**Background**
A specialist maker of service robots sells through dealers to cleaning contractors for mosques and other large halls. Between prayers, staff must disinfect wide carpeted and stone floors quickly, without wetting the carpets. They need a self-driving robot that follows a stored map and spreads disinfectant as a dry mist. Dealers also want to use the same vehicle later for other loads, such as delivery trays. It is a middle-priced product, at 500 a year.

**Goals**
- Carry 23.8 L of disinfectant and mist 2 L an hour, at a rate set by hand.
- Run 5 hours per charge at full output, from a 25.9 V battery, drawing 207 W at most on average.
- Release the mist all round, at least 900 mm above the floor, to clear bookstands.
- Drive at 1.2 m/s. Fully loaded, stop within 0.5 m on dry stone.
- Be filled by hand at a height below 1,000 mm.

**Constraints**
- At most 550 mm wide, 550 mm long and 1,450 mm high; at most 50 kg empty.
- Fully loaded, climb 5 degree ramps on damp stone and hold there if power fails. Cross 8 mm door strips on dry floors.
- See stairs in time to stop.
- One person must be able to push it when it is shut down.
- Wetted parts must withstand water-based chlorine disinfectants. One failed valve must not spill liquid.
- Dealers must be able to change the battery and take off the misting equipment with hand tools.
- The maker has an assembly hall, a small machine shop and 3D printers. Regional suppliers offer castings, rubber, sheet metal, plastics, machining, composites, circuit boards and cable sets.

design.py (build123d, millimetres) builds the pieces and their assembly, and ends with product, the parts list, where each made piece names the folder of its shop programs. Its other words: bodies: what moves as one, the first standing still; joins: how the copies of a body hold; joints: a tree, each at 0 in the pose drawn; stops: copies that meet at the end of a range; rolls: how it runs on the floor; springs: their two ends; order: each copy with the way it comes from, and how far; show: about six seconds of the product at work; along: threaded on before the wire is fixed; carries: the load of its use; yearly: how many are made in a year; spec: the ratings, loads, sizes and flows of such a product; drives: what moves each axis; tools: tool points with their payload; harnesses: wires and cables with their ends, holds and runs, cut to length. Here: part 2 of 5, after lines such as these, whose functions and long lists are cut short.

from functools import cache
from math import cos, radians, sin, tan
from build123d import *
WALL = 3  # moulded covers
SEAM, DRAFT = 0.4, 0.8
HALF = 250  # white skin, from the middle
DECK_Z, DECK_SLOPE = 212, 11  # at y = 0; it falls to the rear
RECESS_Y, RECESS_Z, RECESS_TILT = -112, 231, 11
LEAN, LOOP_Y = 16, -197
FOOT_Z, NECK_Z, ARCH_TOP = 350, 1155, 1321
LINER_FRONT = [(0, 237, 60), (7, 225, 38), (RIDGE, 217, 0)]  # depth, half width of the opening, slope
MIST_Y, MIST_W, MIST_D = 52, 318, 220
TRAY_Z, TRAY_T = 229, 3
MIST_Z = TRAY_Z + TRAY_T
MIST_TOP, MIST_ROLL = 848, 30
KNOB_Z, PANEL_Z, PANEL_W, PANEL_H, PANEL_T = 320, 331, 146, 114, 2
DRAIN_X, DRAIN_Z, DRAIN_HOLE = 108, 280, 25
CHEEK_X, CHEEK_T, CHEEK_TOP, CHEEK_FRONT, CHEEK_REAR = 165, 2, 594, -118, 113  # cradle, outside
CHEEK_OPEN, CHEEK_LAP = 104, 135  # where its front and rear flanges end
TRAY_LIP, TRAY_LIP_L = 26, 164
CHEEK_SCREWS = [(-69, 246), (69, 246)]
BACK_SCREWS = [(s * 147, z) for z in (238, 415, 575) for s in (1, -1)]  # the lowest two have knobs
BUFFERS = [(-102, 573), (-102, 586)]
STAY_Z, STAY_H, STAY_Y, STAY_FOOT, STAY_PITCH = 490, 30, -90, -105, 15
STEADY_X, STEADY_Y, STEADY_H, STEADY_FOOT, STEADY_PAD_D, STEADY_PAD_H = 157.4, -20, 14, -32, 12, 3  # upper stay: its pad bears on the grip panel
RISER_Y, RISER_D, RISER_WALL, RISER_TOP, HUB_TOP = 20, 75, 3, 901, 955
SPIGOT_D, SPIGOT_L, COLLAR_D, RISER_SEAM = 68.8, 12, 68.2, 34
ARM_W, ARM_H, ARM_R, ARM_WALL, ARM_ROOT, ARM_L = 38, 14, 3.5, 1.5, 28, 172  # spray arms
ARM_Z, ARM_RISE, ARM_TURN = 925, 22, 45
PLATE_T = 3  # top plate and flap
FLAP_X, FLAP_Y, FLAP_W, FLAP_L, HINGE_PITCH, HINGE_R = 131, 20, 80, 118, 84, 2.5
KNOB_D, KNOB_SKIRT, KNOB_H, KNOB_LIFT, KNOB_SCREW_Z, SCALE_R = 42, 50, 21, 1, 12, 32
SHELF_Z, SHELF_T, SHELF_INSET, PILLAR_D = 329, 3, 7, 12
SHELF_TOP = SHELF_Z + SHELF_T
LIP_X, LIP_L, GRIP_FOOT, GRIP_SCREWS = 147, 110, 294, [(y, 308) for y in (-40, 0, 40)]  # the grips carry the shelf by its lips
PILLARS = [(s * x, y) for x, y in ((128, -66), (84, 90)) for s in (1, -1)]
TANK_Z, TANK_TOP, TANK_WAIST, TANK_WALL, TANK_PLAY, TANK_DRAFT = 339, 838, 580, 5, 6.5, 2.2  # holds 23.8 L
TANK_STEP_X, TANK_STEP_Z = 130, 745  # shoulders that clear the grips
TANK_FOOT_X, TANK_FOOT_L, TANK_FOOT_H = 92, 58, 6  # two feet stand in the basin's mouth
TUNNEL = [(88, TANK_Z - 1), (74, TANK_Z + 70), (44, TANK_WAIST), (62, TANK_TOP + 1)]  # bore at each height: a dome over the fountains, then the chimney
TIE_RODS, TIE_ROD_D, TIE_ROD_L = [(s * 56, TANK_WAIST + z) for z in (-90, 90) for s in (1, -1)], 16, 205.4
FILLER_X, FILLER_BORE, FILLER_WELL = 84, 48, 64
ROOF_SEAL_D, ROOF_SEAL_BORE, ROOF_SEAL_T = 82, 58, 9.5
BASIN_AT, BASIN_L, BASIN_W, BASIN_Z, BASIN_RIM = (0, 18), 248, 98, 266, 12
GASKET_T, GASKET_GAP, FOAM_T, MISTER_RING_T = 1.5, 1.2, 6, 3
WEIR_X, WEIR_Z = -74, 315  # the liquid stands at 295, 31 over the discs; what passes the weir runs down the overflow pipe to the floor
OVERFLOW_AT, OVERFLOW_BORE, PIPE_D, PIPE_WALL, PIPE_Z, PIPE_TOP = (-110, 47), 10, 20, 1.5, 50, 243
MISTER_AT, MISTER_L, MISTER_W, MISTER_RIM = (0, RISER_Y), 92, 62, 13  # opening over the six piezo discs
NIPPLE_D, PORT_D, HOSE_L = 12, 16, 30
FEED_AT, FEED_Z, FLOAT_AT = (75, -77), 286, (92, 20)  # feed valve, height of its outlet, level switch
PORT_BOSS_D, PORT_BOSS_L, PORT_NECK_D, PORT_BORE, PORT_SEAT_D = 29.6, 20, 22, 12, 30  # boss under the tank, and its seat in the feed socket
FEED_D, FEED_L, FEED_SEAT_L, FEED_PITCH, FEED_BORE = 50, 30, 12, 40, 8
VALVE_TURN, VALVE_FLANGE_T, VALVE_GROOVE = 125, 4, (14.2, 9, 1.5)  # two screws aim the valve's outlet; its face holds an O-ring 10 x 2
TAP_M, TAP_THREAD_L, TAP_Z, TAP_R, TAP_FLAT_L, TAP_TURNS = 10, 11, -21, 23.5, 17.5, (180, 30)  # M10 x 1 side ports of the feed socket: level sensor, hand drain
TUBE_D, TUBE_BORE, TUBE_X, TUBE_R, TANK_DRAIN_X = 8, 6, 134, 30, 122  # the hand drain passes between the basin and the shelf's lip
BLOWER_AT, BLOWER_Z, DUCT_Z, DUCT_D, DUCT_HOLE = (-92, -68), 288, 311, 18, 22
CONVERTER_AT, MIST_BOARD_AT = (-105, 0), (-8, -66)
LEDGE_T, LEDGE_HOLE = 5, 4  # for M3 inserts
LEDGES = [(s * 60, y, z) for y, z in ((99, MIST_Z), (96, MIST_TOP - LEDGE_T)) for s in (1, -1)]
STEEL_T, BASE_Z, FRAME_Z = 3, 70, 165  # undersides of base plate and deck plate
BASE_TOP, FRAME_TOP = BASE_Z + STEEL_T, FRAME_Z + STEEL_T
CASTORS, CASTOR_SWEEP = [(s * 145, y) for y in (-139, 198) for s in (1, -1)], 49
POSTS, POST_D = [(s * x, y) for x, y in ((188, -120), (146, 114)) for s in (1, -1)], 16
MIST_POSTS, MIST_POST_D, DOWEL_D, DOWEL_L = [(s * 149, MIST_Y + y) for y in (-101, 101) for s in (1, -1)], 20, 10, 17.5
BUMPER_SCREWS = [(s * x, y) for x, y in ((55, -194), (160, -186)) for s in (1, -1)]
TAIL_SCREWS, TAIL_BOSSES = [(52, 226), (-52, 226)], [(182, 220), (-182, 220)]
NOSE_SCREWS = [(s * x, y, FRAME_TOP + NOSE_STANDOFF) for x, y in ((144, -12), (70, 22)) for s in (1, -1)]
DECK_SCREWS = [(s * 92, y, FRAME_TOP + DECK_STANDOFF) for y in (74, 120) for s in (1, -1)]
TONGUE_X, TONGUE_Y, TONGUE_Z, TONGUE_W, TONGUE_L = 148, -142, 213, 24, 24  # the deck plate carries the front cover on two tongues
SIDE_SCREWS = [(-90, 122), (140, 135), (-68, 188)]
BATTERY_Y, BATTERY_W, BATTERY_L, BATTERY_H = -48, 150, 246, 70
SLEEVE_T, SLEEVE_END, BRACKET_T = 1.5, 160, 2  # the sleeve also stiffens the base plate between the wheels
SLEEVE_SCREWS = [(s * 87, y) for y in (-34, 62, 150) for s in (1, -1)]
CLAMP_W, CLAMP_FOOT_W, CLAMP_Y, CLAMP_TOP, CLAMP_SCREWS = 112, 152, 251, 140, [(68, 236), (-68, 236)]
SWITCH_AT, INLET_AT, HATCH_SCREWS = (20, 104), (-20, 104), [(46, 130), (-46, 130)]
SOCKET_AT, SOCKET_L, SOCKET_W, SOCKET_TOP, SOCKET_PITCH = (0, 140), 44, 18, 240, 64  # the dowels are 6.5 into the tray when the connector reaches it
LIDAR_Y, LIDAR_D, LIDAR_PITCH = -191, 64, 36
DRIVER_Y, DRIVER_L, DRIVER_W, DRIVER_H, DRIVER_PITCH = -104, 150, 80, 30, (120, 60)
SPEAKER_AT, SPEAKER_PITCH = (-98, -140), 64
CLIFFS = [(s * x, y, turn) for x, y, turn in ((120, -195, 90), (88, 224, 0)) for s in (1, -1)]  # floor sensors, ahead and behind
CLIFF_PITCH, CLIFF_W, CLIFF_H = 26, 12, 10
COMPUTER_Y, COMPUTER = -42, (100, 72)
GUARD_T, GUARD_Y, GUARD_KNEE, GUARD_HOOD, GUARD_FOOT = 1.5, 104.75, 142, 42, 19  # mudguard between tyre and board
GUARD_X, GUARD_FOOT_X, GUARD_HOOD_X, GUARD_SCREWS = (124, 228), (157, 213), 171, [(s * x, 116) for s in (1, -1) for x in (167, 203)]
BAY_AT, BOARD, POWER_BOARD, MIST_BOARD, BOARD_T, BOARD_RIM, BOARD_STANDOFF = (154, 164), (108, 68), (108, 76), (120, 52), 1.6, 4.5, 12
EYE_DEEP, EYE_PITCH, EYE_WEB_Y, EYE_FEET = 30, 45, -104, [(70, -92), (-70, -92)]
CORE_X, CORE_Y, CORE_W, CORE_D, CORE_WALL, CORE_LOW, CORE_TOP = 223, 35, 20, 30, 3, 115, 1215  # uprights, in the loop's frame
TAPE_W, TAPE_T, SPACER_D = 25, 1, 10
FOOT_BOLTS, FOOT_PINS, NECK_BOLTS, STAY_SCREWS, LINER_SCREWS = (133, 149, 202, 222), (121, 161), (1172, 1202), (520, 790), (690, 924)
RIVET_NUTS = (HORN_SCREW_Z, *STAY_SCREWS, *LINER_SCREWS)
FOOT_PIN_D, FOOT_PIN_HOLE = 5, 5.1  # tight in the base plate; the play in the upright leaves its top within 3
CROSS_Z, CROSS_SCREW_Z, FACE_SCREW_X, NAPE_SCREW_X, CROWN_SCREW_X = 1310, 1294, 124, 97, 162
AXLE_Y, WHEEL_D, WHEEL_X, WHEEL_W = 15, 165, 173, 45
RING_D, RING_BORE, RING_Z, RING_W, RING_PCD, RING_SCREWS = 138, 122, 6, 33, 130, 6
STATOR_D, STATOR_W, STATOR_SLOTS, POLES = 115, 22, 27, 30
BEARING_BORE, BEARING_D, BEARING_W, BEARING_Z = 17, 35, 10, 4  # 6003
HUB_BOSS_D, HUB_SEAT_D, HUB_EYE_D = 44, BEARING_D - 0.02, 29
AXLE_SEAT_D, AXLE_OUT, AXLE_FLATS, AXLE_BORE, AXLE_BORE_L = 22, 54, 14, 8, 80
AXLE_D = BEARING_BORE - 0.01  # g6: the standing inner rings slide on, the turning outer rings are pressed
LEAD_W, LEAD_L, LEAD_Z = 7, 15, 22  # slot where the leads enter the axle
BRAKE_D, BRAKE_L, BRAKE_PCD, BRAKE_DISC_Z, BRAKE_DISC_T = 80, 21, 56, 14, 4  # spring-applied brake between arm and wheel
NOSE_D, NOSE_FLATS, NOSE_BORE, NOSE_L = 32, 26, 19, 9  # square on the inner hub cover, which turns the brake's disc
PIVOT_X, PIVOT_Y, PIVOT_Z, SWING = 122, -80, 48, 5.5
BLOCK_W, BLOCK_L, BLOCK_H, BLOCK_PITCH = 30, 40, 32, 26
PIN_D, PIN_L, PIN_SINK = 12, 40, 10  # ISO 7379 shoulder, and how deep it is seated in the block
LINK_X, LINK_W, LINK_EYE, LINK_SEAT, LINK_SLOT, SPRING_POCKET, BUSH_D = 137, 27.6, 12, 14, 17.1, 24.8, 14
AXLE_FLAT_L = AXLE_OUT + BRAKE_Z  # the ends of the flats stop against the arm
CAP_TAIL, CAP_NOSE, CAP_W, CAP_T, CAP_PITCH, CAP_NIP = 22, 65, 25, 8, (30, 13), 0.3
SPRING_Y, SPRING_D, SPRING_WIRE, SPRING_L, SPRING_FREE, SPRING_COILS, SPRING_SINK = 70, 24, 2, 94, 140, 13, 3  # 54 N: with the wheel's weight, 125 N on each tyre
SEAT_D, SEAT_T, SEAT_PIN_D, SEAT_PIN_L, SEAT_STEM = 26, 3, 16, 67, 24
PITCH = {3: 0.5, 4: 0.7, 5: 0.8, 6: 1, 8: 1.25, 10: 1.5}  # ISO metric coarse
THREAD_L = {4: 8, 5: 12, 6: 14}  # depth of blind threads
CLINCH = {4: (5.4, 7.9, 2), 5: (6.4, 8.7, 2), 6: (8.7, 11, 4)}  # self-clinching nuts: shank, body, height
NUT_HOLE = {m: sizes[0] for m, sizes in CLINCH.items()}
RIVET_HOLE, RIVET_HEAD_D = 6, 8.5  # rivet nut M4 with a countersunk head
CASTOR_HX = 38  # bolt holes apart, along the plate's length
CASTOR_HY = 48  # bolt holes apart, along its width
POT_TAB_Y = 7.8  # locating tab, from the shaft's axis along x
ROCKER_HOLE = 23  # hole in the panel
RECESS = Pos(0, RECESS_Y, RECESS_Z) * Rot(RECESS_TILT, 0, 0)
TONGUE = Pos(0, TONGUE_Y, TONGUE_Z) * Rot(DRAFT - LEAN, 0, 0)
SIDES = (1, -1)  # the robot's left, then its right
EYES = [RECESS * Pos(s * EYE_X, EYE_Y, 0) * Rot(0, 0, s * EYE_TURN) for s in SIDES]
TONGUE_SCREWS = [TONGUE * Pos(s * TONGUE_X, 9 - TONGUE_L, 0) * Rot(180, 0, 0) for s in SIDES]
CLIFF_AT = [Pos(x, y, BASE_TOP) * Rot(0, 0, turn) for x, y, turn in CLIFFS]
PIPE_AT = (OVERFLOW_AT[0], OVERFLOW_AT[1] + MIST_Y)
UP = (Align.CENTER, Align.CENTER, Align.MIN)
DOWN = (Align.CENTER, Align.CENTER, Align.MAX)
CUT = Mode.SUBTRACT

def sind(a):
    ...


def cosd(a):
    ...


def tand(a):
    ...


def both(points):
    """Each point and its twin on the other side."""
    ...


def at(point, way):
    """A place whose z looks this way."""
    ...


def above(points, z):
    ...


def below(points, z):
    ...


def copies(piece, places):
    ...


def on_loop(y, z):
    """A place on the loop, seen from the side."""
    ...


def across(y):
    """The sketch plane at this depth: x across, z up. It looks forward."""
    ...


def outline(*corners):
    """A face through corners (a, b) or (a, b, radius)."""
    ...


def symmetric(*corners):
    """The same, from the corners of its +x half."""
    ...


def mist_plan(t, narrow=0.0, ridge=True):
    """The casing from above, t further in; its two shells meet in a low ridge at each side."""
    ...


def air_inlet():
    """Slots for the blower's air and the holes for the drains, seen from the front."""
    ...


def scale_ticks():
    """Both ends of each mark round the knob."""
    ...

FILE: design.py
def make_knob_panel():
    with BuildPart() as panel:
        with BuildSketch():
            with Locations((0, PANEL_Z - KNOB_Z)):
                RectangleRounded(PANEL_W, PANEL_H, 8)
            Circle(7.3 / 2, mode=CUT)
            with Locations((POT_TAB_Y, 0)):
                Circle(1.5, mode=CUT)
        extrude(amount=PANEL_T)
        with BuildSketch(Plane.XY.offset(PANEL_T)):
            with PolarLocations(SCALE_R, len(scale_ticks()), -60, 300, endpoint=True):
                Rectangle(4, 0.2)
        extrude(amount=-0.3, mode=CUT)
    return panel.part


# ======== Turned pieces: half sections as (radius, height)


def turned(section):
    with BuildPart() as body:
        revolve(Plane.XZ * outline(*section), axis=Axis.Z)
    return body.part


def drilled(d, depth, thread=0, thread_depth=0):
    """A blind hole from z = 0 down, with the drill's point; a thread is drawn at its major diameter."""
    mouth = [(thread / 2, 0), (thread / 2, -thread_depth), (d / 2, -thread_depth)] if thread else [(d / 2, 0)]
    return turned([(0, 0), *mouth, (d / 2, -depth), (0, -depth - d / 2 / tand(59))])


def tapped(m):
    return drilled(m - PITCH[m], THREAD_L[m] + 3 * PITCH[m], m, THREAD_L[m])


def post(d, length, m):
    with BuildPart() as body:
        Cylinder(d / 2, length, align=UP)
        chamfer(body.edges().filter_by(GeomType.CIRCLE), 0.5)
        add([Pos(0, 0, length) * tapped(m), Rot(180, 0, 0) * tapped(m)], mode=CUT)
    return body.part


def make_frame_post():
    return post(POST_D, FRAME_Z - BASE_TOP, 6)


def make_shelf_pillar():
    return post(PILLAR_D, SHELF_Z - MIST_Z, 5)


MIST_POST_H = TRAY_Z - FRAME_TOP
MIST_POST_TOP = [
    (DOWEL_D / 2 - 1.5, MIST_POST_H + DOWEL_L), (DOWEL_D / 2, MIST_POST_H + DOWEL_L - 3), (DOWEL_D / 2, MIST_POST_H),
    (MIST_POST_D / 2 - 0.5, MIST_POST_H), (MIST_POST_D / 2, MIST_POST_H - 0.5)]


def make_mist_post():
    r, top = MIST_POST_D / 2, MIST_POST_H + DOWEL_L
    with BuildPart() as body:
        add(turned([(0, top), *MIST_POST_TOP, (r, 0.5), (r - 0.5, 0), (0, 0)]))
        add([Pos(0, 0, top) * tapped(5), Rot(180, 0, 0) * tapped(6)], mode=CUT)
    return body.part


SEAT_SECTION = [
    (0, -SEAT_PIN_L), (SEAT_PIN_D / 2 - 0.5, -SEAT_PIN_L), (SEAT_PIN_D / 2, 0.5 - SEAT_PIN_L), (SEAT_PIN_D / 2, 0), (SEAT_D / 2, 0),
    (SEAT_D / 2, SEAT_T), (4, SEAT_T), (4, SEAT_T + SEAT_STEM - 1), (3, SEAT_T + SEAT_STEM), (0, SEAT_T + SEAT_STEM)]


def make_spring_seat():
    return turned(SEAT_SECTION)


def make_suspension_spring():
    return tube(SPRING_D, SPRING_D - 2 * SPRING_WIRE, SPRING_L)


def tube(d, bore, length):
    with BuildPart() as body:
        Cylinder(d / 2, length, align=UP)
        Hole(bore / 2)
    return body.part


KNOB_OUTSIDE = [(KNOB_SKIRT / 2, 0), (KNOB_SKIRT / 2, 5), (KNOB_D / 2, 8), (KNOB_D / 2, KNOB_H - 2), (KNOB_D / 2 - 2, KNOB_H), (0, KNOB_H)]
KNOB_BORES = [(16, 5), (6.1, 18)]  # over the nut, and on the shaft
POINTER_R, POINTER_D, POINTER_DEEP = 14, 3, 0.3


def make_knob():
    with BuildPart() as knob:
        add(turned([(0, 0), *KNOB_OUTSIDE]))
        for d, depth in KNOB_BORES:
            Cylinder(d / 2, depth, align=UP, mode=CUT)
        with Locations(Plane((0, 0, KNOB_SCREW_Z), z_dir=(0, 1, 0))):
            Cylinder(2, KNOB_D, align=UP, mode=CUT)
        add(Pos(0, POINTER_R, KNOB_H) * drilled(POINTER_D, POINTER_DEEP), mode=CUT)
    return knob.part


RISER_L, RISER_BORE = RISER_TOP - MIST_TOP - PLATE_T, RISER_D - 2 * RISER_WALL
RISER_INSIDE = [(RISER_BORE / 2 + 4 * tand(20), 0), (RISER_BORE / 2, 4), (RISER_BORE / 2, RISER_L)]  # with a lead-in for the O-ring
RISER_GROOVE = (RISER_D - 1, RISER_SEAM, 1.1)


def make_riser():
    floor, z, width = RISER_GROOVE
    with BuildPart() as riser:
        add(turned([*RISER_INSIDE, (RISER_D / 2, RISER_L), (RISER_D / 2, 0)]))
        add(Pos(0, 0, z - width) * tube(RISER_D + 2, floor, width), mode=CUT)
    return riser.part


COLLAR_OUTSIDE = [(27, -18), (28, -15), (28, -PLATE_T), (ROOF_SEAL_D / 2, -PLATE_T), (ROOF_SEAL_D / 2, 0), (COLLAR_D / 2, 0), (COLLAR_D / 2, 23), (COLLAR_D / 2 - 1, 24)]
COLLAR_INSIDE = [(30, 24), (24, 0), (24, -18)]
COLLAR_GROOVE = (63.6, 13, 4)  # for an O-ring 63 x 3: floor, height, width


def make_collar():
    floor, z, width = COLLAR_GROOVE
    with BuildPart() as collar:
        add(turned(COLLAR_OUTSIDE + COLLAR_INSIDE))
        add(Pos(0, 0, z) * tube(RISER_D, floor, width), mode=CUT)
    return collar.part


PORT_OUTSIDE = [
    (PORT_BOSS_D / 2 - 1.5, -PORT_BOSS_L), (PORT_BOSS_D / 2, 1.5 - PORT_BOSS_L), (PORT_BOSS_D / 2, 0), (PORT_NECK_D / 2, 0),
    (PORT_NECK_D / 2, TANK_WALL - 0.6), (PORT_NECK_D / 2 - 0.6, TANK_WALL)]
PORT_GROOVE = (26.8, -16.5, 2.65)  # for an O-ring 26 x 2


def make_tank_boss():
    floor, z, width = PORT_GROOVE
    with BuildPart() as boss:
        add(turned([(PORT_BORE / 2, -PORT_BOSS_L), *PORT_OUTSIDE, (PORT_BORE / 2, TANK_WALL)]))
        add(Pos(0, 0, z) * tube(PORT_SEAT_D, floor, width), mode=CUT)
    return boss.part


FEED_SEAT = [(PORT_SEAT_D / 2 + 0.8, 0), (PORT_SEAT_D / 2, -2), (PORT_SEAT_D / 2, -FEED_SEAT_L)]
VALVE_SCREWS = [(s * FEED_PITCH / 2 * cosd(VALVE_TURN), s * FEED_PITCH / 2 * sind(VALVE_TURN)) for s in SIDES]
TAPS = [at((TAP_R * cosd(a), TAP_R * sind(a), TAP_Z), (cosd(a), sind(a), 0)) for a in TAP_TURNS]


def make_feed_socket():
    with BuildPart() as socket:
        add(turned([*FEED_SEAT, (FEED_BORE / 2, -FEED_SEAT_L), (FEED_BORE / 2, -FEED_L), (FEED_D / 2, -FEED_L), (FEED_D / 2, 0)]))
        add(copies(tapped(4), above(ends((0, 0), FEED_PITCH), 0) + below(VALVE_SCREWS, -FEED_L)), mode=CUT)
        add(copies(drilled(TAP_M - 1, TAP_THREAD_L + 3, TAP_M, TAP_THREAD_L), TAPS), mode=CUT)
        add(copies(drilled(TUBE_BORE, TAP_R - 2), TAPS), mode=CUT)
        with Locations(*[Rot(0, 0, a) * Pos(TAP_R + 2, 0, -FEED_L) for a in TAP_TURNS]):
            Box(4, FEED_D / 2, TAP_FLAT_L, align=UP, mode=CUT)  # flats for the seals
    return socket.part


def make_tank_tie():
    return disc(TIE_ROD_D, TIE_ROD_L)


HUB_H, HUB_BORE, HUB_LID, ARM_PLAY = HUB_TOP - RISER_TOP, 63, 4, 0.2
HUB_OUTSIDE = [(SPIGOT_D / 2 - 0.6, -SPIGOT_L), (SPIGOT_D / 2, 0.6 - SPIGOT_L), (SPIGOT_D / 2, 0), (RISER_D / 2, 0), (RISER_D / 2, HUB_H - 2), (RISER_D / 2 - 2, HUB_H), (0, HUB_H)]
ARM_SEAT = Pos(0, 0, ARM_Z - RISER_TOP) * Rot(0, 90 - ARM_RISE, 0)


def make_nozzle_hub():
    with BuildPart() as hub:
        add(turned([*HUB_OUTSIDE, (0, HUB_H - HUB_LID), (HUB_BORE / 2, HUB_H - HUB_LID), (HUB_BORE / 2, -SPIGOT_L)]))
        with BuildSketch(*[Rot(0, 0, a) * ARM_SEAT for a in range(0, 360, 90)]):
            RectangleRounded(ARM_H + ARM_PLAY, ARM_W + ARM_PLAY, ARM_R)
        extrude(amount=RISER_D, mode=CUT)
    return hub.part


def make_spray_arm():
    with BuildPart() as arm:
        with BuildSketch():
            RectangleRounded(ARM_H, ARM_W, ARM_R)
            RectangleRounded(ARM_H - 2 * ARM_WALL, ARM_W - 2 * ARM_WALL, ARM_R - ARM_WALL, mode=CUT)
        extrude(amount=ARM_L)
    return arm.part


# ======== Hub motor, along z from the tyre's inner side

SEAT_FROM, SEAT_TO = BEARING_Z + BEARING_W, WHEEL_W - BEARING_Z - BEARING_W
AXLE_SECTION = [
    (0, -AXLE_OUT), (AXLE_D / 2 - 0.5, -AXLE_OUT), (AXLE_D / 2, 0.5 - AXLE_OUT), (AXLE_D / 2, SEAT_FROM), (AXLE_SEAT_D / 2, SEAT_FROM),
    (AXLE_SEAT_D / 2, SEAT_TO - 0.5), (AXLE_SEAT_D / 2 - 0.5, SEAT_TO), (AXLE_D / 2, SEAT_TO),
    (AXLE_D / 2, SEAT_TO + BEARING_W - 0.5), (AXLE_D / 2 - 0.5, SEAT_TO + BEARING_W), (0, SEAT_TO + BEARING_W)]


def make_axle():
    with BuildPart() as axle:
        add(turned(AXLE_SECTION))
        add(Pos(0, 0, -AXLE_OUT) * Rot(180, 0, 0) * drilled(AXLE_BORE, AXLE_BORE_L), mode=CUT)
        with Locations(*[(0, s * (AXLE_FLATS / 2 + 5), -AXLE_OUT) for s in SIDES]):
            Box(20, 10, AXLE_FLAT_L, align=UP, mode=CUT)
        with BuildSketch(across(AXLE_SEAT_D)):
            with Locations((0, LEAD_Z)):
                SlotOverall(LEAD_L, LEAD_W, rotation=90)
        extrude(amount=AXLE_SEAT_D, mode=CUT)
    return axle.part


def make_rotor_ring():
    with BuildPart() as ring:
        add(tube(RING_D, RING_BORE, RING_W))
        chamfer(ring.edges().filter_by(GeomType.CIRCLE), 0.5)
        for face in (Pos(0, 0, RING_W), Rot(180, 0, 0)):
            add([face * place * tapped(4) for place in PolarLocations(RING_PCD / 2, RING_SCREWS)], mode=CUT)
    return ring.part


SPIGOT_R, BOSS_TOP = RING_BORE / 2 - 0.02, BEARING_Z + BEARING_W
COVER_OUTER = [(HUB_EYE_D / 2, 1), (27, 1), (30, 2.5), (RING_D / 2, 2.5)]
COVER_INNER = [(RING_D / 2, RING_Z), (SPIGOT_R, RING_Z), (SPIGOT_R, RING_Z + 1.1), (SPIGOT_R - 0.4, RING_Z + 1.5), (HUB_BOSS_D / 2, RING_Z + 1.5), (HUB_BOSS_D / 2, BOSS_TOP)]
COVER_BORE = [(BEARING_D / 2 + 0.5, BOSS_TOP), (HUB_SEAT_D / 2, BOSS_TOP - 0.5), (HUB_SEAT_D / 2, BEARING_Z - 0.1), (HUB_EYE_D / 2, BEARING_Z - 0.1)]
NOSE_OUTSIDE = [(NOSE_D / 2 - 1, -NOSE_L), (NOSE_D / 2, 1 - NOSE_L), (NOSE_D / 2, 1)]
NOSE_INSIDE = [(HUB_EYE_D / 2, BEARING_Z - 0.8), (NOSE_BORE / 2, BEARING_Z - 0.8), (NOSE_BORE / 2, -NOSE_L)]
BRAKE_SCREWS = [(s * BRAKE_PCD / 2 * cosd(45), -BRAKE_PCD / 2 * sind(45)) for s in SIDES]


def hub_cover(section):
    with BuildPart() as cover:
        add(turned(section))
        with PolarLocations(RING_PCD / 2, RING_SCREWS):
            Hole(2.25)
    return cover.part


def make_hub_cover():
    return hub_cover(COVER_OUTER + COVER_INNER + COVER_BORE)


def make_inner_hub_cover():
    with BuildPart() as cover:
        add(hub_cover(NOSE_OUTSIDE + COVER_OUTER[1:] + COVER_INNER + COVER_BORE + NOSE_INSIDE))
        with PolarLocations(NOSE_FLATS / 2 + 5, 4):
            Box(10, NOSE_D, NOSE_L, align=DOWN, mode=CUT)
    return cover.part


def make_tyre():
    r, half = WHEEL_D / 2, WHEEL_W / 2
    return turned([(RING_D / 2 + 0.03, -half), (r - 0.6, -half, 6), (r, 0), (r - 0.6, half, 6), (RING_D / 2 + 0.03, half)])


# ======== Suspension. The arm lies in its own xy plane, the pivot at the origin and x rearward.

AXLE_ON_LINK, SPRING_ON_LINK = (AXLE_Y - PIVOT_Y, WHEEL_D / 2 - PIVOT_Z), SPRING_Y - PIVOT_Y
LINK_FACE = AXLE_ON_LINK[1] + AXLE_FLATS / 2 - CAP_NIP
CAP_Z = (WHEEL_D + AXLE_FLATS) / 2
LINK_HOLES = [(AXLE_ON_LINK[0] + x, AXLE_ON_LINK[1] + y) for x, y in BRAKE_SCREWS]


def link_outline():
    x, r, tail = AXLE_ON_LINK[0], LINK_EYE, SPRING_ON_LINK + 17
    return outline(
        (-r, -r, r - 1), (20, -r, 20), (50, -5, 20), (tail, -5, 6), (tail, LINK_SEAT, 1), (x + 34, LINK_SEAT, 6.5), (x + 24, LINK_FACE, 3),
        (x - 24, LINK_FACE, 3), (x - 32, r, 6.5), (-r, r, r - 1))


def make_suspension_arm():
    x, y = AXLE_ON_LINK
    with BuildPart() as arm:
        extrude(link_outline(), amount=LINK_W / 2, both=True)
        Hole(BUSH_D / 2)
        with Locations(*LINK_HOLES):
            Hole(2.25)
        with Locations((x, y - AXLE_FLATS / 2)):
            Box(LINK_SLOT, 20, 2 * LINK_W, align=(Align.CENTER, Align.MIN, Align.CENTER), mode=CUT)
        add([Pos(x, LINK_FACE, 0) * Rot(-90, 0, 0) * place * tapped(6) for place in GridLocations(*CAP_PITCH, 2, 2)], mode=CUT)
        with Locations(Plane((SPRING_ON_LINK, LINK_SEAT, 0), z_dir=(0, 1, 0))):
            Cylinder(SPRING_POCKET / 2, 2 * SPRING_SINK, mode=CUT)
    return arm.part


def make_axle_cap():
    with BuildPart() as cap:
        with Locations((-CAP_TAIL, 0)):
            Box(CAP_TAIL + CAP_NOSE, CAP_W, CAP_T, align=(Align.MIN, Align.CENTER, Align.MIN))
        with GridLocations(*CAP_PITCH, 2, 2):
            Hole(3.3)
    return cap.part


def make_pivot_block():
    """It hangs from z = 0; +x is the side of the arm."""
    with BuildPart() as block:
        Box(BLOCK_W, BLOCK_L, BLOCK_H, align=DOWN)
        with Locations(Plane((0, 0, PIVOT_Z - BASE_Z), z_dir=(1, 0, 0))):
            Hole(5)
            with Locations((0, 0, BLOCK_W / 2)):
                Cylinder(PIN_D / 2, PIN_SINK, align=DOWN, mode=CUT)
        add([Pos(0, s * BLOCK_PITCH / 2, 0) * tapped(6) for s in SIDES], mode=CUT)
    return block.part


# ======== Folded sheet


def folded(t, *path):
    """The section of a sheet along its middle line, with an inside radius of one thickness at each bend."""
    points = [Vector(*p) for p in path]
    ways = [(b - a).normalized() for a, b in zip(points, points[1:])]
    left, right = [], []
    for p, a, b in zip(points, ways[:1] + ways, ways + ways[-1:]):
        mitre = Vector(-a.Y - b.Y, a.X + b.X) * (t / 2 / (1 + a.dot(b)))
        turn = a.cross(b).Z
        for side, s in ((left, 1), (right, -1)):
            q = p + mitre * s
            side.append((q.X, q.Y, t if turn * s > 0 else 2 * t) if turn else (q.X, q.Y))
    return outline(*left, *reversed(right))


def corners(at, pitch_x, pitch_y):
    return [(at[0] + a * pitch_x / 2, at[1] + b * pitch_y / 2) for b in SIDES for a in SIDES]


def ends(at, pitch):
    return [(at[0] + s * pitch / 2, at[1]) for s in SIDES]


def board_holes(at, size):
    return corners(at, size[0] - 2 * BOARD_RIM, size[1] - 2 * BOARD_RIM)


def circles(*patterns):
    """Holes, as (diameter, places)."""
    with BuildSketch() as sketch:
        for d, places in patterns:
            with Locations(*[p[:2] for p in places]):
                Circle(d / 2)
    return sketch.sketch


CASTOR_SCREWS = [p for at in CASTORS for p in corners(at, CASTOR_HY, CASTOR_HX)]
BLOCK_SCREWS = [(s * (PIVOT_X - BLOCK_W / 2), PIVOT_Y + end * BLOCK_PITCH / 2) for s in SIDES for end in SIDES]
CLIFF_SCREWS = [tuple((place * Pos(0, end * CLIFF_PITCH / 2)).position) for place in CLIFF_AT for end in SIDES]
SPEAKER_SCREWS = [(SPEAKER_AT[0], SPEAKER_AT[1] + end * SPEAKER_PITCH / 2) for end in SIDES]
BAY_STANDOFFS = [p for at, size in zip(both([BAY_AT]), (BOARD, POWER_BOARD)) for p in board_holes(at, size)]
COMPUTER_STANDOFFS = board_holes((0, COMPUTER_Y), COMPUTER)
MIST_STANDOFFS = board_holes(MIST_BOARD_AT, MIST_BOARD)
LIDAR_SCREWS = corners((0, LIDAR_Y), LIDAR_PITCH, LIDAR_PITCH)
DRIVER_SCREWS = corners((0, DRIVER_Y), *DRIVER_PITCH)
PLUG_AT = (SOCKET_AT[0], SOCKET_AT[1] - MIST_Y)
UNIT_SCREWS = [(BLOWER_AT[0], BLOWER_AT[1] + s * 18) for s in SIDES] + ends(CONVERTER_AT, 64)
CASING_SCREWS, LID_SCREWS = ([(x, -s * y) for s in SIDES for x, y, _ in row] for row in (LEDGES[:2], LEDGES[2:]))
AXLE_SCREWS = both(corners((LINK_X, AXLE_Y), *CAP_PITCH[::-1]))
FEED_SCREWS = ends(FEED_AT, FEED_PITCH)
STAY_FEET = [(STAY_FOOT, STAY_Z + s * STAY_PITCH / 2) for s in SIDES]
DRIVER_WAYS = [(p.position.X, p.position.Y - (p.position.Z - BASE_TOP) * tand(LEAN - DRAFT)) for p in TONGUE_SCREWS]  # let a screwdriver up to the tongues
MISTER_SCREWS = [*corners(MISTER_AT, 44, MISTER_W + MISTER_RIM), *corners(MISTER_AT, MISTER_L + MISTER_RIM, 40)]
TAB_X = CORE_X - STEEL_T / 2
PLATE_X = CORE_X - 3 * STEEL_T


def tabs(z, side_views):
    """Tabs that are bent up from both edges of a frame plate, against the uprights."""
    with BuildPart() as body:
        for view in side_views:
            extrude(Plane.YZ * view, amount=HALF)
        section = folded(STEEL_T, (PLATE_X - 1, z + STEEL_T / 2), (TAB_X, z + STEEL_T / 2), (TAB_X, z + 100))
        extrude(Plane.XZ * section, amount=HALF, both=True, mode=Mode.INTERSECT)
        mirror(about=Plane.YZ)
    return body.part


def make_base_plate():
    with BuildPart() as plate:
        with BuildSketch(Plane.XY.offset(BASE_Z)):
            add(symmetric(
                (60, -219, 30), (165, -200, 30), (PLATE_X, -172, 10), (PLATE_X, -73, 2), (169, -73, 5), (169, -32, 5), (148, -32, 3), (148, -24, 3), (99, -24, 8),
                (99, 36, 8), (119, 36, 5), (119, 103, 5), (PLATE_X, 103, 3), (PLATE_X, 204, 10), (192, 224.5, 20), (80, 246, 30)))
            add(circles(
                (NUT_HOLE[6], CASTOR_SCREWS), (6.6, POSTS + BLOCK_SCREWS), (NUT_HOLE[4], BUMPER_SCREWS + SLEEVE_SCREWS + CLAMP_SCREWS), (9, CLIFFS + DRIVER_WAYS),
                (4, TAIL_SCREWS + GUARD_SCREWS), (4.5, DRIVER_SCREWS + TAIL_BOSSES), (3.4, LIDAR_SCREWS), (3, SPEAKER_SCREWS + CLIFF_SCREWS), (4.2, BAY_STANDOFFS)), mode=CUT)
            with Locations((PIPE_AT[0] - 8, PIPE_AT[1])):
                RectangleRounded(PIPE_D + 19, PIPE_D + 3, 6, mode=CUT)
        extrude(amount=STEEL_T)
        add(tabs(BASE_Z, [outline((-156, 60), (-79, 60), (-79, 152, 6), (-136, 152, 6), (-156, 92)), outline((116, 60), (164, 60), (164, 146, 6), (116, 146, 6))]))
        holes = circles((NUT_HOLE[6], [on_loop(CORE_Y, z) for z in FOOT_BOLTS[:2]]), (FOOT_PIN_D, [on_loop(CORE_Y, z) for z in FOOT_PINS]), (4.5, SIDE_SCREWS[:2]))
        extrude(Plane.YZ * holes, amount=HALF, both=True, mode=CUT)
    return plate.part


def make_deck_plate():
    with BuildPart() as plate:
        with BuildSketch(Plane.XY.offset(FRAME_Z)):
            add(symmetric(
                (PLATE_X, -134, 3), (PLATE_X, -52, 2), (168, -52, 8), (168, 100, 5), (178, 106, 5), (178, 166, 10),
                (132, 166, 5), (132, 134, 8), (48, 134, 8), (48, 156, 5)))
            with Locations((0, 78)):
                RectangleRounded(160, 80, 12, mode=CUT)
            with Locations((0, 24)):
                SlotOverall(100, 16, mode=CUT)
            with Locations(*both([(120, -92)])):  # cable ways
                RectangleRounded(52, 44, 12, mode=CUT)
            add(circles(
                (6.6, POSTS + MIST_POSTS), (8.5, both([(LINK_X, SPRING_Y)])), (4.2, COMPUTER_STANDOFFS), (7, AXLE_SCREWS),  # the last let a key through
                (NUT_HOLE[4], NOSE_SCREWS + DECK_SCREWS + EYE_FEET + ends(SOCKET_AT, SOCKET_PITCH)), (PIPE_D + 2, [PIPE_AT])), mode=CUT)
        extrude(amount=STEEL_T)
        add(tabs(FRAME_Z, [outline((-127, 150), (-58, 150), (-58, 197, 5), (-88, 197, 3), (-88, 214, 4), (-118, 214, 5), (-127, 185))]))
        extrude(Plane.YZ * circles((NUT_HOLE[6], [on_loop(CORE_Y, z) for z in FOOT_BOLTS[2:]]), (4.5, SIDE_SCREWS[2:])), amount=HALF, both=True, mode=CUT)
        z, tip = FRAME_Z + STEEL_T / 2, (TONGUE * Pos(0, -TONGUE_L)).position
        for place in TONGUE_SCREWS:
            tongue = folded(STEEL_T, (TONGUE_Y + 12, z), (TONGUE_Y, z), (TONGUE_Y, TONGUE_Z), (tip.Y, tip.Z))
            extrude(Plane.YZ.offset(place.position.X) * tongue, amount=TONGUE_W / 2, both=True)
            with Locations(place):
                Cylinder(2, 2 * STEEL_T, mode=CUT)
    return plate.part


def make_battery_sleeve():
    t = SLEEVE_T
    x, top, foot, stop = BATTERY_W / 2 + 0.5 + t / 2, BASE_TOP + BATTERY_H + 0.5 + t / 2, BASE_TOP + t / 2, BATTERY_Y - t / 2
    with BuildPart() as sleeve:
        hat = folded(t, (-x - 19, foot), (-x, foot), (-x, top), (x, top), (x, foot), (x + 19, foot))
        extrude(across(SLEEVE_END) * hat, amount=SLEEVE_END - BATTERY_Y - 4)
        extrude(Plane.YZ * folded(t, (0, top), (stop, top), (stop, top - 30)), amount=50, both=True)  # the battery stops here
        extrude(circles((4.5, SLEEVE_SCREWS)), amount=FRAME_Z, mode=CUT)
    return sleeve.part


@cache
def make_left_mudguard():
    (inner, outer), foot, low, high = GUARD_X, BASE_TOP + GUARD_T / 2, BASE_TOP + 3 * GUARD_T, GUARD_KNEE - 2 * GUARD_T
    with BuildPart() as guard:
        section = folded(GUARD_T, (GUARD_Y + GUARD_FOOT, foot), (GUARD_Y, foot), (GUARD_Y, GUARD_KNEE), (GUARD_Y - GUARD_HOOD, GUARD_KNEE + GUARD_HOOD))
        extrude(Plane.YZ * section, amount=HALF)
        view = outline(
            (GUARD_FOOT_X[0], BASE_Z), (GUARD_FOOT_X[1], BASE_Z), (GUARD_FOOT_X[1], low, 1), (outer, low, 3), (outer, DECK_Z), (GUARD_HOOD_X, DECK_Z),
            (GUARD_HOOD_X, high, 1), (inner, high, 3), (inner, low, 3), (GUARD_FOOT_X[0], low, 1))
        extrude(Plane.XZ * view, amount=-HALF, mode=Mode.INTERSECT)
        extrude(circles((4.5, GUARD_SCREWS)), amount=low, mode=CUT)
    return guard.part


def make_right_mudguard():
    with BuildPart() as guard:
        mirror(make_left_mudguard(), about=Plane.YZ)
    return guard.part


def make_battery_clamp():
    front = BATTERY_Y + BATTERY_L + 1
    with BuildPart() as clamp:
        section = folded(BRACKET_T, (front, BASE_TOP + 20), (front, BASE_TOP + 1), (CLAMP_Y - 1, BASE_TOP + 1), (CLAMP_Y - 1, CLAMP_TOP))
        extrude(Plane.YZ * section, amount=CLAMP_FOOT_W / 2, both=True)
        with Locations(*both([(CLAMP_FOOT_W / 2, CLAMP_Y)])):  # the panel leaves the screws in reach
            Box(CLAMP_FOOT_W - CLAMP_W, 12, FRAME_Z, align=UP, mode=CUT)
        extrude(across(CLAMP_Y) * circles((ROCKER_HOLE, [SWITCH_AT]), (16.2, [INLET_AT]), (NUT_HOLE[4], HATCH_SCREWS)), amount=BRACKET_T, mode=CUT)
        with BuildSketch():
            with Locations(*CLAMP_SCREWS):
                SlotOverall(7, 4.5, rotation=90)
            add(circles((7, TAIL_SCREWS)))  # clear their tips
        extrude(amount=FRAME_Z, mode=CUT)
    return clamp.part


def make_camera_bracket():
    tip = (RECESS * Pos(0, -78, -EYE_DEEP - 1)).position
    knee = tip.Z + (EYE_WEB_Y - tip.Y) * tand(RECESS_TILT)
    with BuildPart() as bracket:
        section = folded(BRACKET_T, (tip.Y, tip.Z), (EYE_WEB_Y, knee), (EYE_WEB_Y, FRAME_TOP + 1), (EYE_WEB_Y + 20, FRAME_TOP + 1))
        extrude(Plane.YZ * section, amount=86, both=True)
        extrude(circles((4.5, EYE_FEET)), amount=FRAME_TOP + 3, mode=CUT)
        for eye in EYES:
            extrude(eye * circles((3.4, ends((0, 0), EYE_PITCH))), amount=-EYE_DEEP - 3, mode=CUT)
    return bracket.part


def make_upright():
    """About its own middle line; +x is the outer side."""
    with BuildPart() as core:
        with BuildSketch(Plane.XY.offset(CORE_LOW)):
            Rectangle(CORE_W, CORE_D)
            Rectangle(CORE_W - 2 * CORE_WALL, CORE_D - 2 * CORE_WALL, mode=CUT)
        extrude(amount=CORE_TOP - CORE_LOW)
        feet = [(0, z) for z in FOOT_BOLTS]
        extrude(Plane.YZ * circles((SPACER_D + 0.2, feet), (5.5, [(0, z) for z in NECK_BOLTS])), amount=CORE_W, mode=CUT)
        extrude(Plane.YZ * circles((6.6, feet), (FOOT_PIN_HOLE, [(0, z) for z in FOOT_PINS])), amount=-CORE_W, mode=CUT)
        with Locations(*[at((-CORE_W / 2, 0, z), (-1, 0, 0)) for z in RIVET_NUTS]):
            CounterSinkHole(RIVET_HOLE / 2, RIVET_HEAD_D / 2, CORE_W / 2, 90)
    return core.part

def make_crosspiece():
    t = STEEL_T
    x, low = CORE_X + CORE_W - CORE_WALL - t / 2, CROSS_SCREW_Z - 8
    half = [(x, NECK_Z + 5), (x, 1250), (182, CROSS_Z)]
    with BuildPart() as cross:
        extrude(across(CORE_Y) * folded(t, *half, *[(-a, b) for a, b in reversed(half)]), amount=CORE_D / 2 - CORE_WALL - 0.5, both=True)
        chamfer(cross.edges().filter_by(Axis.X).group_by(Axis.Z)[0], 4)  # leads the legs into the uprights
        for s, screw_x, d in ((-1, FACE_SCREW_X, 4.5), (1, NAPE_SCREW_X, NUT_HOLE[4])):  # flanges for the head's shells
            y = CORE_Y + s * (CORE_D + t) / 2
            extrude(Plane.YZ * folded(t, (CORE_Y, CROSS_Z), (y, CROSS_Z), (y, low)), amount=screw_x + 10, both=True)
            extrude(across(y) * circles((d, both([(screw_x, CROSS_SCREW_Z)]))), amount=t, both=True, mode=CUT)
        extrude(Plane.YZ * circles((NUT_HOLE[5], [(CORE_Y, z) for z in NECK_BOLTS])), amount=HALF, both=True, mode=CUT)
        extrude(Plane.XY.offset(CROSS_Z) * circles((4.5, both([(CROWN_SCREW_X, CORE_Y)])), (3.4, ends((0, CORE_Y), 22))), amount=t, both=True, mode=CUT)
    return cross.part


def make_mist_tray():
    x, z = CHEEK_X - CHEEK_T - TRAY_T / 2, TRAY_Z + TRAY_T / 2
    with BuildPart() as tray:
        with BuildSketch(Plane.XY.offset(TRAY_Z)):
            RectangleRounded(2 * x - 2, MIST_D, 4)
            with GridLocations(2 * x, 0, 2, 1):
                Rectangle(16, TRAY_LIP_L + 8, mode=CUT)  # leaves a relief beside each lip
            with Locations(PLUG_AT):
                RectangleRounded(SOCKET_L + 4, SOCKET_W + 4, 3, mode=CUT)
        extrude(amount=TRAY_T)
        for s in SIDES:
            extrude(Plane.XZ * folded(TRAY_T, (s * (x - 12), z), (s * x, z), (s * x, TRAY_Z + TRAY_LIP)), amount=TRAY_LIP_L / 2, both=True)
        holes = circles(
            (DOWEL_D + 0.6, [(a, b - MIST_Y) for a, b in MIST_POSTS]), (5.5, PILLARS), (4.5, UNIT_SCREWS), (3.6, CASING_SCREWS), (4.2, MIST_STANDOFFS),
            (NUT_HOLE[4], ends(PLUG_AT, SOCKET_PITCH)), (PIPE_D + 8, [OVERFLOW_AT]))
        extrude(holes, amount=MIST_Z, mode=CUT)
        extrude(Plane.YZ * circles((NUT_HOLE[4], CHEEK_SCREWS)), amount=HALF, both=True, mode=CUT)
    return tray.part


@cache
def make_left_cheek():
    x, front, rear = CHEEK_X - CHEEK_T / 2, CHEEK_FRONT + CHEEK_T / 2, CHEEK_REAR - CHEEK_T / 2
    with BuildPart() as cheek:
        extrude(Pos(0, 0, TRAY_Z) * folded(CHEEK_T, (CHEEK_OPEN, front), (x, front), (x, rear), (CHEEK_LAP, rear)), amount=CHEEK_TOP - TRAY_Z)
        fillet(cheek.edges().filter_by(Axis.Y).filter_by_position(Axis.X, 0, CHEEK_LAP + 1), 3)
        extrude(Plane.YZ * circles((4.5, CHEEK_SCREWS + BUFFERS), (NUT_HOLE[4], STAY_FEET)), amount=HALF, mode=CUT)
        extrude(Plane.XZ * circles((NUT_HOLE[4], BACK_SCREWS)), amount=-HALF, mode=CUT)
    return cheek.part


def make_right_cheek():
    with BuildPart() as cheek:
        mirror(make_left_cheek(), about=Plane.YZ)
    return cheek.part


def make_cradle_back():
    with BuildPart() as back:
        with BuildSketch(across(CHEEK_REAR + CHEEK_T)):
            add(symmetric((CHEEK_X - 4, TRAY_Z, 3), (CHEEK_X - 4, CHEEK_TOP, 3)))
            add([air_inlet(), circles((5.2, BACK_SCREWS))], mode=CUT)
        extrude(amount=CHEEK_T)
    return back.part


STAY_X = LINER_FRONT[-1][1] - 0.1
STAY_EYE, STEADY_EYE = (on_loop(CORE_Y, z)[0] - MIST_Y for z in STAY_SCREWS)
STEADY_Z = on_loop(CORE_Y, STAY_SCREWS[1])[1]


def make_stay():
    inner, outer = CHEEK_X + 1, STAY_X - 1
    with BuildPart() as stay:
        extrude(folded(BRACKET_T, (inner, STAY_FOOT - 9), (inner, STAY_Y), (outer, STAY_Y), (outer, STAY_EYE + 9)), amount=STAY_H / 2, both=True)
        extrude(Plane.YZ * circles((5.2, [*[(y, z - STAY_Z) for y, z in STAY_FEET], (STAY_EYE, 0)])), amount=HALF, mode=CUT)
    return stay.part


def make_upper_stay():
    inner, outer = STEADY_X + 1, STAY_X - 1
    with BuildPart() as stay:
        extrude(folded(BRACKET_T, (inner, STEADY_FOOT - 8), (inner, STEADY_Y), (outer, STEADY_Y), (outer, STEADY_EYE + 9)), amount=STEADY_H / 2, both=True)
        extrude(Plane.YZ * circles((4.5, [(STEADY_EYE, 0)])), amount=HALF, mode=CUT)
    return stay.part


def make_tank_shelf():
    x, z = LIP_X - SHELF_T / 2, SHELF_Z + SHELF_T / 2
    with BuildPart() as shelf:
        with BuildSketch(Plane.XY.offset(SHELF_Z)):
            add(mist_plan(SHELF_INSET, ridge=False))
            with GridLocations(2 * x, 0, 2, 1):
                Rectangle(12, LIP_L + 8, mode=CUT)  # leaves a relief beside each lip
            add(basin_plan(WALL + 0.6), mode=CUT)
            add(circles((PORT_SEAT_D + 2, [FEED_AT]), (5, PILLARS), (4.5, FEED_SCREWS)), mode=CUT)
        extrude(amount=SHELF_T)
        for s in SIDES:
            extrude(Plane.XZ * folded(SHELF_T, (s * (x - 9), z), (s * x, z), (s * x, GRIP_FOOT + 4)), amount=LIP_L / 2, both=True)
        extrude(Plane.YZ * circles((NUT_HOLE[4], GRIP_SCREWS)), amount=HALF, both=True, mode=CUT)
    return shelf.part


# ======== Wet pieces. The basin hangs in the shelf by its rim; the tank is its lid, and the tank's tunnel its chimney.

RIM_TOP = SHELF_TOP + WALL
OVERFLOW_Z = PIPE_TOP - 4


def basin_plan(grow):
    with BuildSketch() as sketch:
        with Locations(BASIN_AT):
            RectangleRounded(BASIN_L + 2 * grow, BASIN_W + 2 * grow, 10 + grow)
    return sketch.face()


def basin_wall(x, z, side):
    """A place on the outside of the rear (1) or front (-1) wall, looking out."""
    return at((x, BASIN_AT[1] + side * (BASIN_W / 2 + WALL - (RIM_TOP - z) * tand(1)), z), (0, side, 0))


BASIN_PORTS = [(NIPPLE_D + 0.5, basin_wall(DRAIN_X, DRAIN_Z, 1)), (NIPPLE_D + 0.5, basin_wall(FEED_AT[0], FEED_Z, -1)), (DUCT_HOLE, basin_wall(BLOWER_AT[0], DUCT_Z, -1))]


@cache
def basin_form(t):
    """t is measured from the wet side outward."""
    with BuildPart() as form:
        extrude(Pos(0, 0, RIM_TOP) * basin_plan(t), amount=BASIN_Z + WALL - t - RIM_TOP, taper=1)
        fillet(form.edges().group_by(Axis.Z)[0], 1.5 + t)
        with Locations((*OVERFLOW_AT, OVERFLOW_Z)):
            r = OVERFLOW_BORE / 2 + 0.7 * t
            Cone(r, r + 0.5, BASIN_Z + 2 * WALL - OVERFLOW_Z, align=UP)
    return form.part


def basin_moulding():
    with BuildPart() as weir:
        extrude(Plane.XZ * Pos(WEIR_X, 0) * symmetric((1.3, BASIN_Z), (0.8, WEIR_Z)), amount=MIST_D, both=True)
        add(basin_form(WALL / 2), mode=Mode.INTERSECT)
    with BuildPart() as basin:
        extrude(Pos(0, 0, RIM_TOP) * basin_plan(BASIN_RIM), amount=-WALL)
        extrude(Pos(0, 0, RIM_TOP) * basin_plan(WALL), amount=TANK_Z - RIM_TOP, taper=2)  # carries the tank and sets the squeeze of the foam
        add(basin_form(WALL))
        add(basin_form(0), mode=CUT)
        extrude(Pos(0, 0, RIM_TOP) * basin_plan(0), amount=TANK_Z - RIM_TOP, taper=-2, mode=CUT)
        add(weir.part)
        with Locations((*FLOAT_AT, BASIN_Z + WALL)):
            Cone(PORT_D / 2 + 5, PORT_D / 2 + 4, 1.5, align=UP)
        with BuildSketch(Plane.XY.offset(BASIN_Z)):
            with Locations(MISTER_AT):
                RectangleRounded(MISTER_L, MISTER_W, 10)
            add(circles((4.5, MISTER_SCREWS)))
        extrude(amount=2 * WALL, mode=CUT)
    return basin.part


def make_basin():
    with BuildPart() as basin:
        add(basin_moulding())
        with Locations((*FLOAT_AT, BASIN_Z)):
            Cylinder((PORT_D + 0.5) / 2, 12, mode=CUT)
        for d, place in BASIN_PORTS:
            with Locations(place):
                Cylinder(d / 2, 12, mode=CUT)
    return basin.part


def flat_ring(at, length, width, rim, t, holes):
    with BuildPart() as ring:
        with BuildSketch():
            with Locations(at):
                RectangleRounded(length + 2 * rim, width + 2 * rim, 10 + rim)
                RectangleRounded(length, width, 10, mode=CUT)
            add(circles(holes), mode=CUT)
        extrude(amount=t)
    return ring.part


def make_basin_gasket():
    with BuildPart() as gasket:
        with BuildSketch():
            add(basin_plan(BASIN_RIM))
            add(basin_plan(WALL + 0.5), mode=CUT)
        extrude(amount=FOAM_T)
    return gasket.part


def make_roof_seal():
    return tube(ROOF_SEAL_D, ROOF_SEAL_BORE, ROOF_SEAL_T)


def make_overflow_pipe():
    return tube(PIPE_D, PIPE_D - 2 * PIPE_WALL, PIPE_TOP - PIPE_Z)


def make_atomiser_gasket():
    return flat_ring(MISTER_AT, MISTER_L, MISTER_W, MISTER_RIM, GASKET_T, (4.5, MISTER_SCREWS))


def make_atomiser_ring():
    """Backs the basin's floor, so that the gasket is squeezed between the screws too."""
    return flat_ring(MISTER_AT, MISTER_L, MISTER_W, MISTER_RIM, MISTER_RING_T, (4.5, MISTER_SCREWS))


@cache
def tank_form(t):
    levels = [(TANK_Z + t, TANK_DRAFT), (TANK_WAIST, 0), (TANK_TOP - t, TANK_DRAFT)]
    with BuildPart() as form:
        loft([Pos(0, 0, z) * mist_plan(TANK_PLAY + t + d, ridge=False) for z, d in levels], ruled=True)
        fillet(form.edges().group_by(Axis.Z)[0] + form.edges().group_by(Axis.Z)[-1], 8 - t)
        step = [(HALF, TANK_Z - 10), (HALF, TANK_STEP_Z - 60 - t), (TANK_STEP_X - t, TANK_STEP_Z - t / 2, 8 + t), (TANK_STEP_X - 1 - t, TANK_TOP + 0.5 - t, 9 - t)]
        extrude(Plane.XZ * symmetric(*step), amount=HALF, both=True, mode=Mode.INTERSECT)
        add(Pos(0, RISER_Y, 0) * turned([(0, TANK_Z - 1), *[(d / 2 + t, z) for d, z in TUNNEL], (0, TANK_TOP + 1)]), mode=CUT)
        with BuildSketch(Plane.XY.offset(TANK_Z + t)):
            with Locations(*ends(BASIN_AT, 2 * TANK_FOOT_X)):
                RectangleRounded(TANK_FOOT_L - 0.8 * t, BASIN_W - 6 - 0.8 * t, 14 - 0.4 * t)
        extrude(amount=-TANK_FOOT_H, taper=45)
    return form.part


def make_tank():
    with BuildPart() as tank:
        add(tank_form(0))
        add(tank_form(TANK_WALL), mode=CUT)
        with Locations((FILLER_X, FLAP_Y, TANK_TOP)):
            Cylinder(FILLER_BORE / 2, 3 * TANK_WALL, mode=CUT)
        with Locations((*FEED_AT, TANK_Z)):
            Cylinder(PORT_NECK_D / 2, 3 * TANK_WALL, mode=CUT)
        extrude(Plane.XZ * circles((TIE_ROD_D, TIE_RODS)), amount=MIST_D, both=True, mode=CUT)
    return tank.part


# ======== Bought parts

BUTTON_HEADS = {3: (5.7, 1.65, 2), 4: (7.6, 2.2, 2.5), 5: (9.5, 2.75, 3), 6: (10.5, 3.3, 4)}  # ISO 7380: diameter, height, key


def hexagon(flats, height):
    with BuildPart() as body:
        with BuildSketch():
            RegularPolygon(flats / 2, 6, major_radius=False)
        extrude(amount=height)
    return body.part


def socket_screw(d, length, head, key):
    """head: its half section from the shank to the top."""
    top = head[-1][1]
    with BuildPart() as screw:
        add(turned([(0, -length), (0.4 * d, -length), (d / 2, 0.1 * d - length), *head, (0, top)]))
        add(Pos(0, 0, top) * hexagon(key, -0.55 * key), mode=CUT)
    return screw.part


@cache
def button(m, length):
    d, h, key = BUTTON_HEADS[m]
    return socket_screw(m, length, [(m / 2, 0), (d / 2, 0), (d / 2, 0.55 * h, 0.6 * h), (0.62 * key, h)], key)


def cap_screw(m, length, head, key):
    return socket_screw(m, length, [(m / 2, 0), (head / 2, 0), (head / 2, 0.9 * m), (head / 2 - 0.1 * m, m)], key)


def make_countersunk_screw():
    return socket_screw(4, 16, [(2, -2.48), (4.48, 0)], 2.5)


def make_set_screw():
    return socket_screw(4, 16, [(2, 0)], 2)


def make_shoulder_screw():
    r = PIN_D / 2 - 0.02
    return socket_screw(10, 16, [(5, -3), (4, -3), (4, 0), (r - 0.3, 0), (r, 0.8), (r, PIN_L), (9, PIN_L), (9, PIN_L + 7), (8, PIN_L + 8)], 6)


@cache
def tapping_screw(length):
    with BuildPart() as screw:
        add(turned([(0, -length), (0.35, -length), (1.75, 2.8 - length), (1.75, 0), (3.3, 0), (3.3, 2.9, 1.4), (0, 2.9)]))
        with Locations((0, 0, 2.9)):
            Box(3.6, 0.8, 3, mode=CUT)
            Box(0.8, 3.6, 3, mode=CUT)
    return screw.part


def nut(d, flats, height):
    with BuildPart() as body:
        add(hexagon(flats, height))
        Hole(d / 2)
    return body.part


def clinch_nut(m):
    shank, body, height = CLINCH[m]
    return turned([(m / 2, -0.9), (shank / 2, -0.9), (shank / 2, 0), (body / 2, 0), (body / 2, height), (m / 2, height)])


def make_rivet_nut():
    """As set, with its collar folded behind the upright's wall."""
    r, head, fold = RIVET_HOLE / 2, RIVET_HEAD_D / 2, -CORE_WALL - 1.2
    return turned([(2, -10), (r, -10), (r, fold), (4, fold), (4, -CORE_WALL), (r, -CORE_WALL), (r, r - head), (head, 0), (2.35, 0), (2.35, fold), (2, fold)])


def make_insert():
    return turned([(1.5, -LEDGE_T), (LEDGE_HOLE / 2, -LEDGE_T), (LEDGE_HOLE / 2, 0), (1.5, 0)])


def standoff(length):
    with BuildPart() as body:
        add(hexagon(7, length))
        Cylinder(2, 6, align=DOWN)
        with Locations((0, 0, length)):
            Cylinder(2, 7, align=DOWN, mode=CUT)
    return body.part


def disc(d, height):
    with BuildPart() as body:
        Cylinder(d / 2, height, align=UP)
    return body.part


def make_pivot_bush():
    return turned([(6.02, -8), (6.6, -8), (BUSH_D / 2 + 0.04, -7.2), (BUSH_D / 2 + 0.04, 0), (10, 0), (10, 1), (6.02, 1)])


def make_axle_grommet():
    r = AXLE_BORE / 2 + 0.1
    return turned([(4.2, -2), (6, -2), (6, 0), (r, 0), (r, 5), (3.4, 5), (3.4, -1)])


def bearing_ring(d, bore):
    with BuildPart() as ring:
        add(tube(d, bore, BEARING_W))
        chamfer(ring.edges().filter_by(GeomType.CIRCLE), 0.3)
    return ring.part


def make_stator():
    mid = WHEEL_W / 2
    with BuildPart() as stator:
        with BuildSketch(Plane.XY.offset(mid)):
            Circle(STATOR_D / 2)
            Circle(STATOR_D / 2 - 2.5, mode=CUT)
            with PolarLocations(STATOR_D / 2, STATOR_SLOTS, 180 / STATOR_SLOTS):
                Rectangle(8, 2.5, mode=CUT)
            with PolarLocations(47, STATOR_SLOTS):
                Rectangle(18, 5)
            Circle(40)
            Circle(34, mode=CUT)
        extrude(amount=STATOR_W / 2, both=True)
        with Locations((0, 0, mid)):
            with PolarLocations(47.5, STATOR_SLOTS):
                Box(13, 9, STATOR_W + 6)  # coils
        add(turned([(AXLE_SEAT_D / 2 - 0.02, 15), (16, 15), (16, 20), (35, 20), (35, 22), (16, 22), (16, 30), (AXLE_SEAT_D / 2 - 0.02, 30)]))
        with Locations((0, 14, 22)):  # the leads run along the web's outer face and through this gap into the axle
            Box(LEAD_W + 1, 10, 8, align=UP, mode=CUT)
        with Locations((8, 24, 21)):  # the encoder's wires join them here
            Cylinder(2.5, 4, mode=CUT)
    return stator.part


def make_magnet_ring():
    with BuildPart() as ring:
        add(tube(RING_BORE - 0.1, STATOR_D + 1.2, STATOR_W + 2))
        with PolarLocations(STATOR_D / 2, POLES):
            Box(5.6, 0.8, 3 * STATOR_W, mode=CUT)
    return ring.part


def make_brake_body():
    """Its back lies on z = 0, centred by the axle. Springs, armature and coil are inside"""
    r, eye, gap = BRAKE_D / 2, NOSE_D / 2 + 2, BRAKE_DISC_Z + BRAKE_DISC_T + 0.1
    with BuildPart() as body:
        add(turned([
            (8.6, 0), (r, 0, 1), (r, BRAKE_L, 1), (eye, BRAKE_L), (eye, gap), (r - 4, gap), (r - 4, BRAKE_DISC_Z - 0.1), (eye, BRAKE_DISC_Z - 0.1),
            (eye, BRAKE_DISC_Z - 3), (8.6, BRAKE_DISC_Z - 3)]))
        extrude(circles((4, BRAKE_SCREWS)), amount=9, mode=CUT)
    return body.part


def make_brake_disc():
    with BuildPart() as rotor:
        with BuildSketch():
            Circle(BRAKE_D / 2 - 6)
            RectangleRounded(NOSE_FLATS + 0.2, NOSE_FLATS + 0.2, 3, mode=CUT)
        extrude(amount=BRAKE_DISC_T)
    return rotor.part
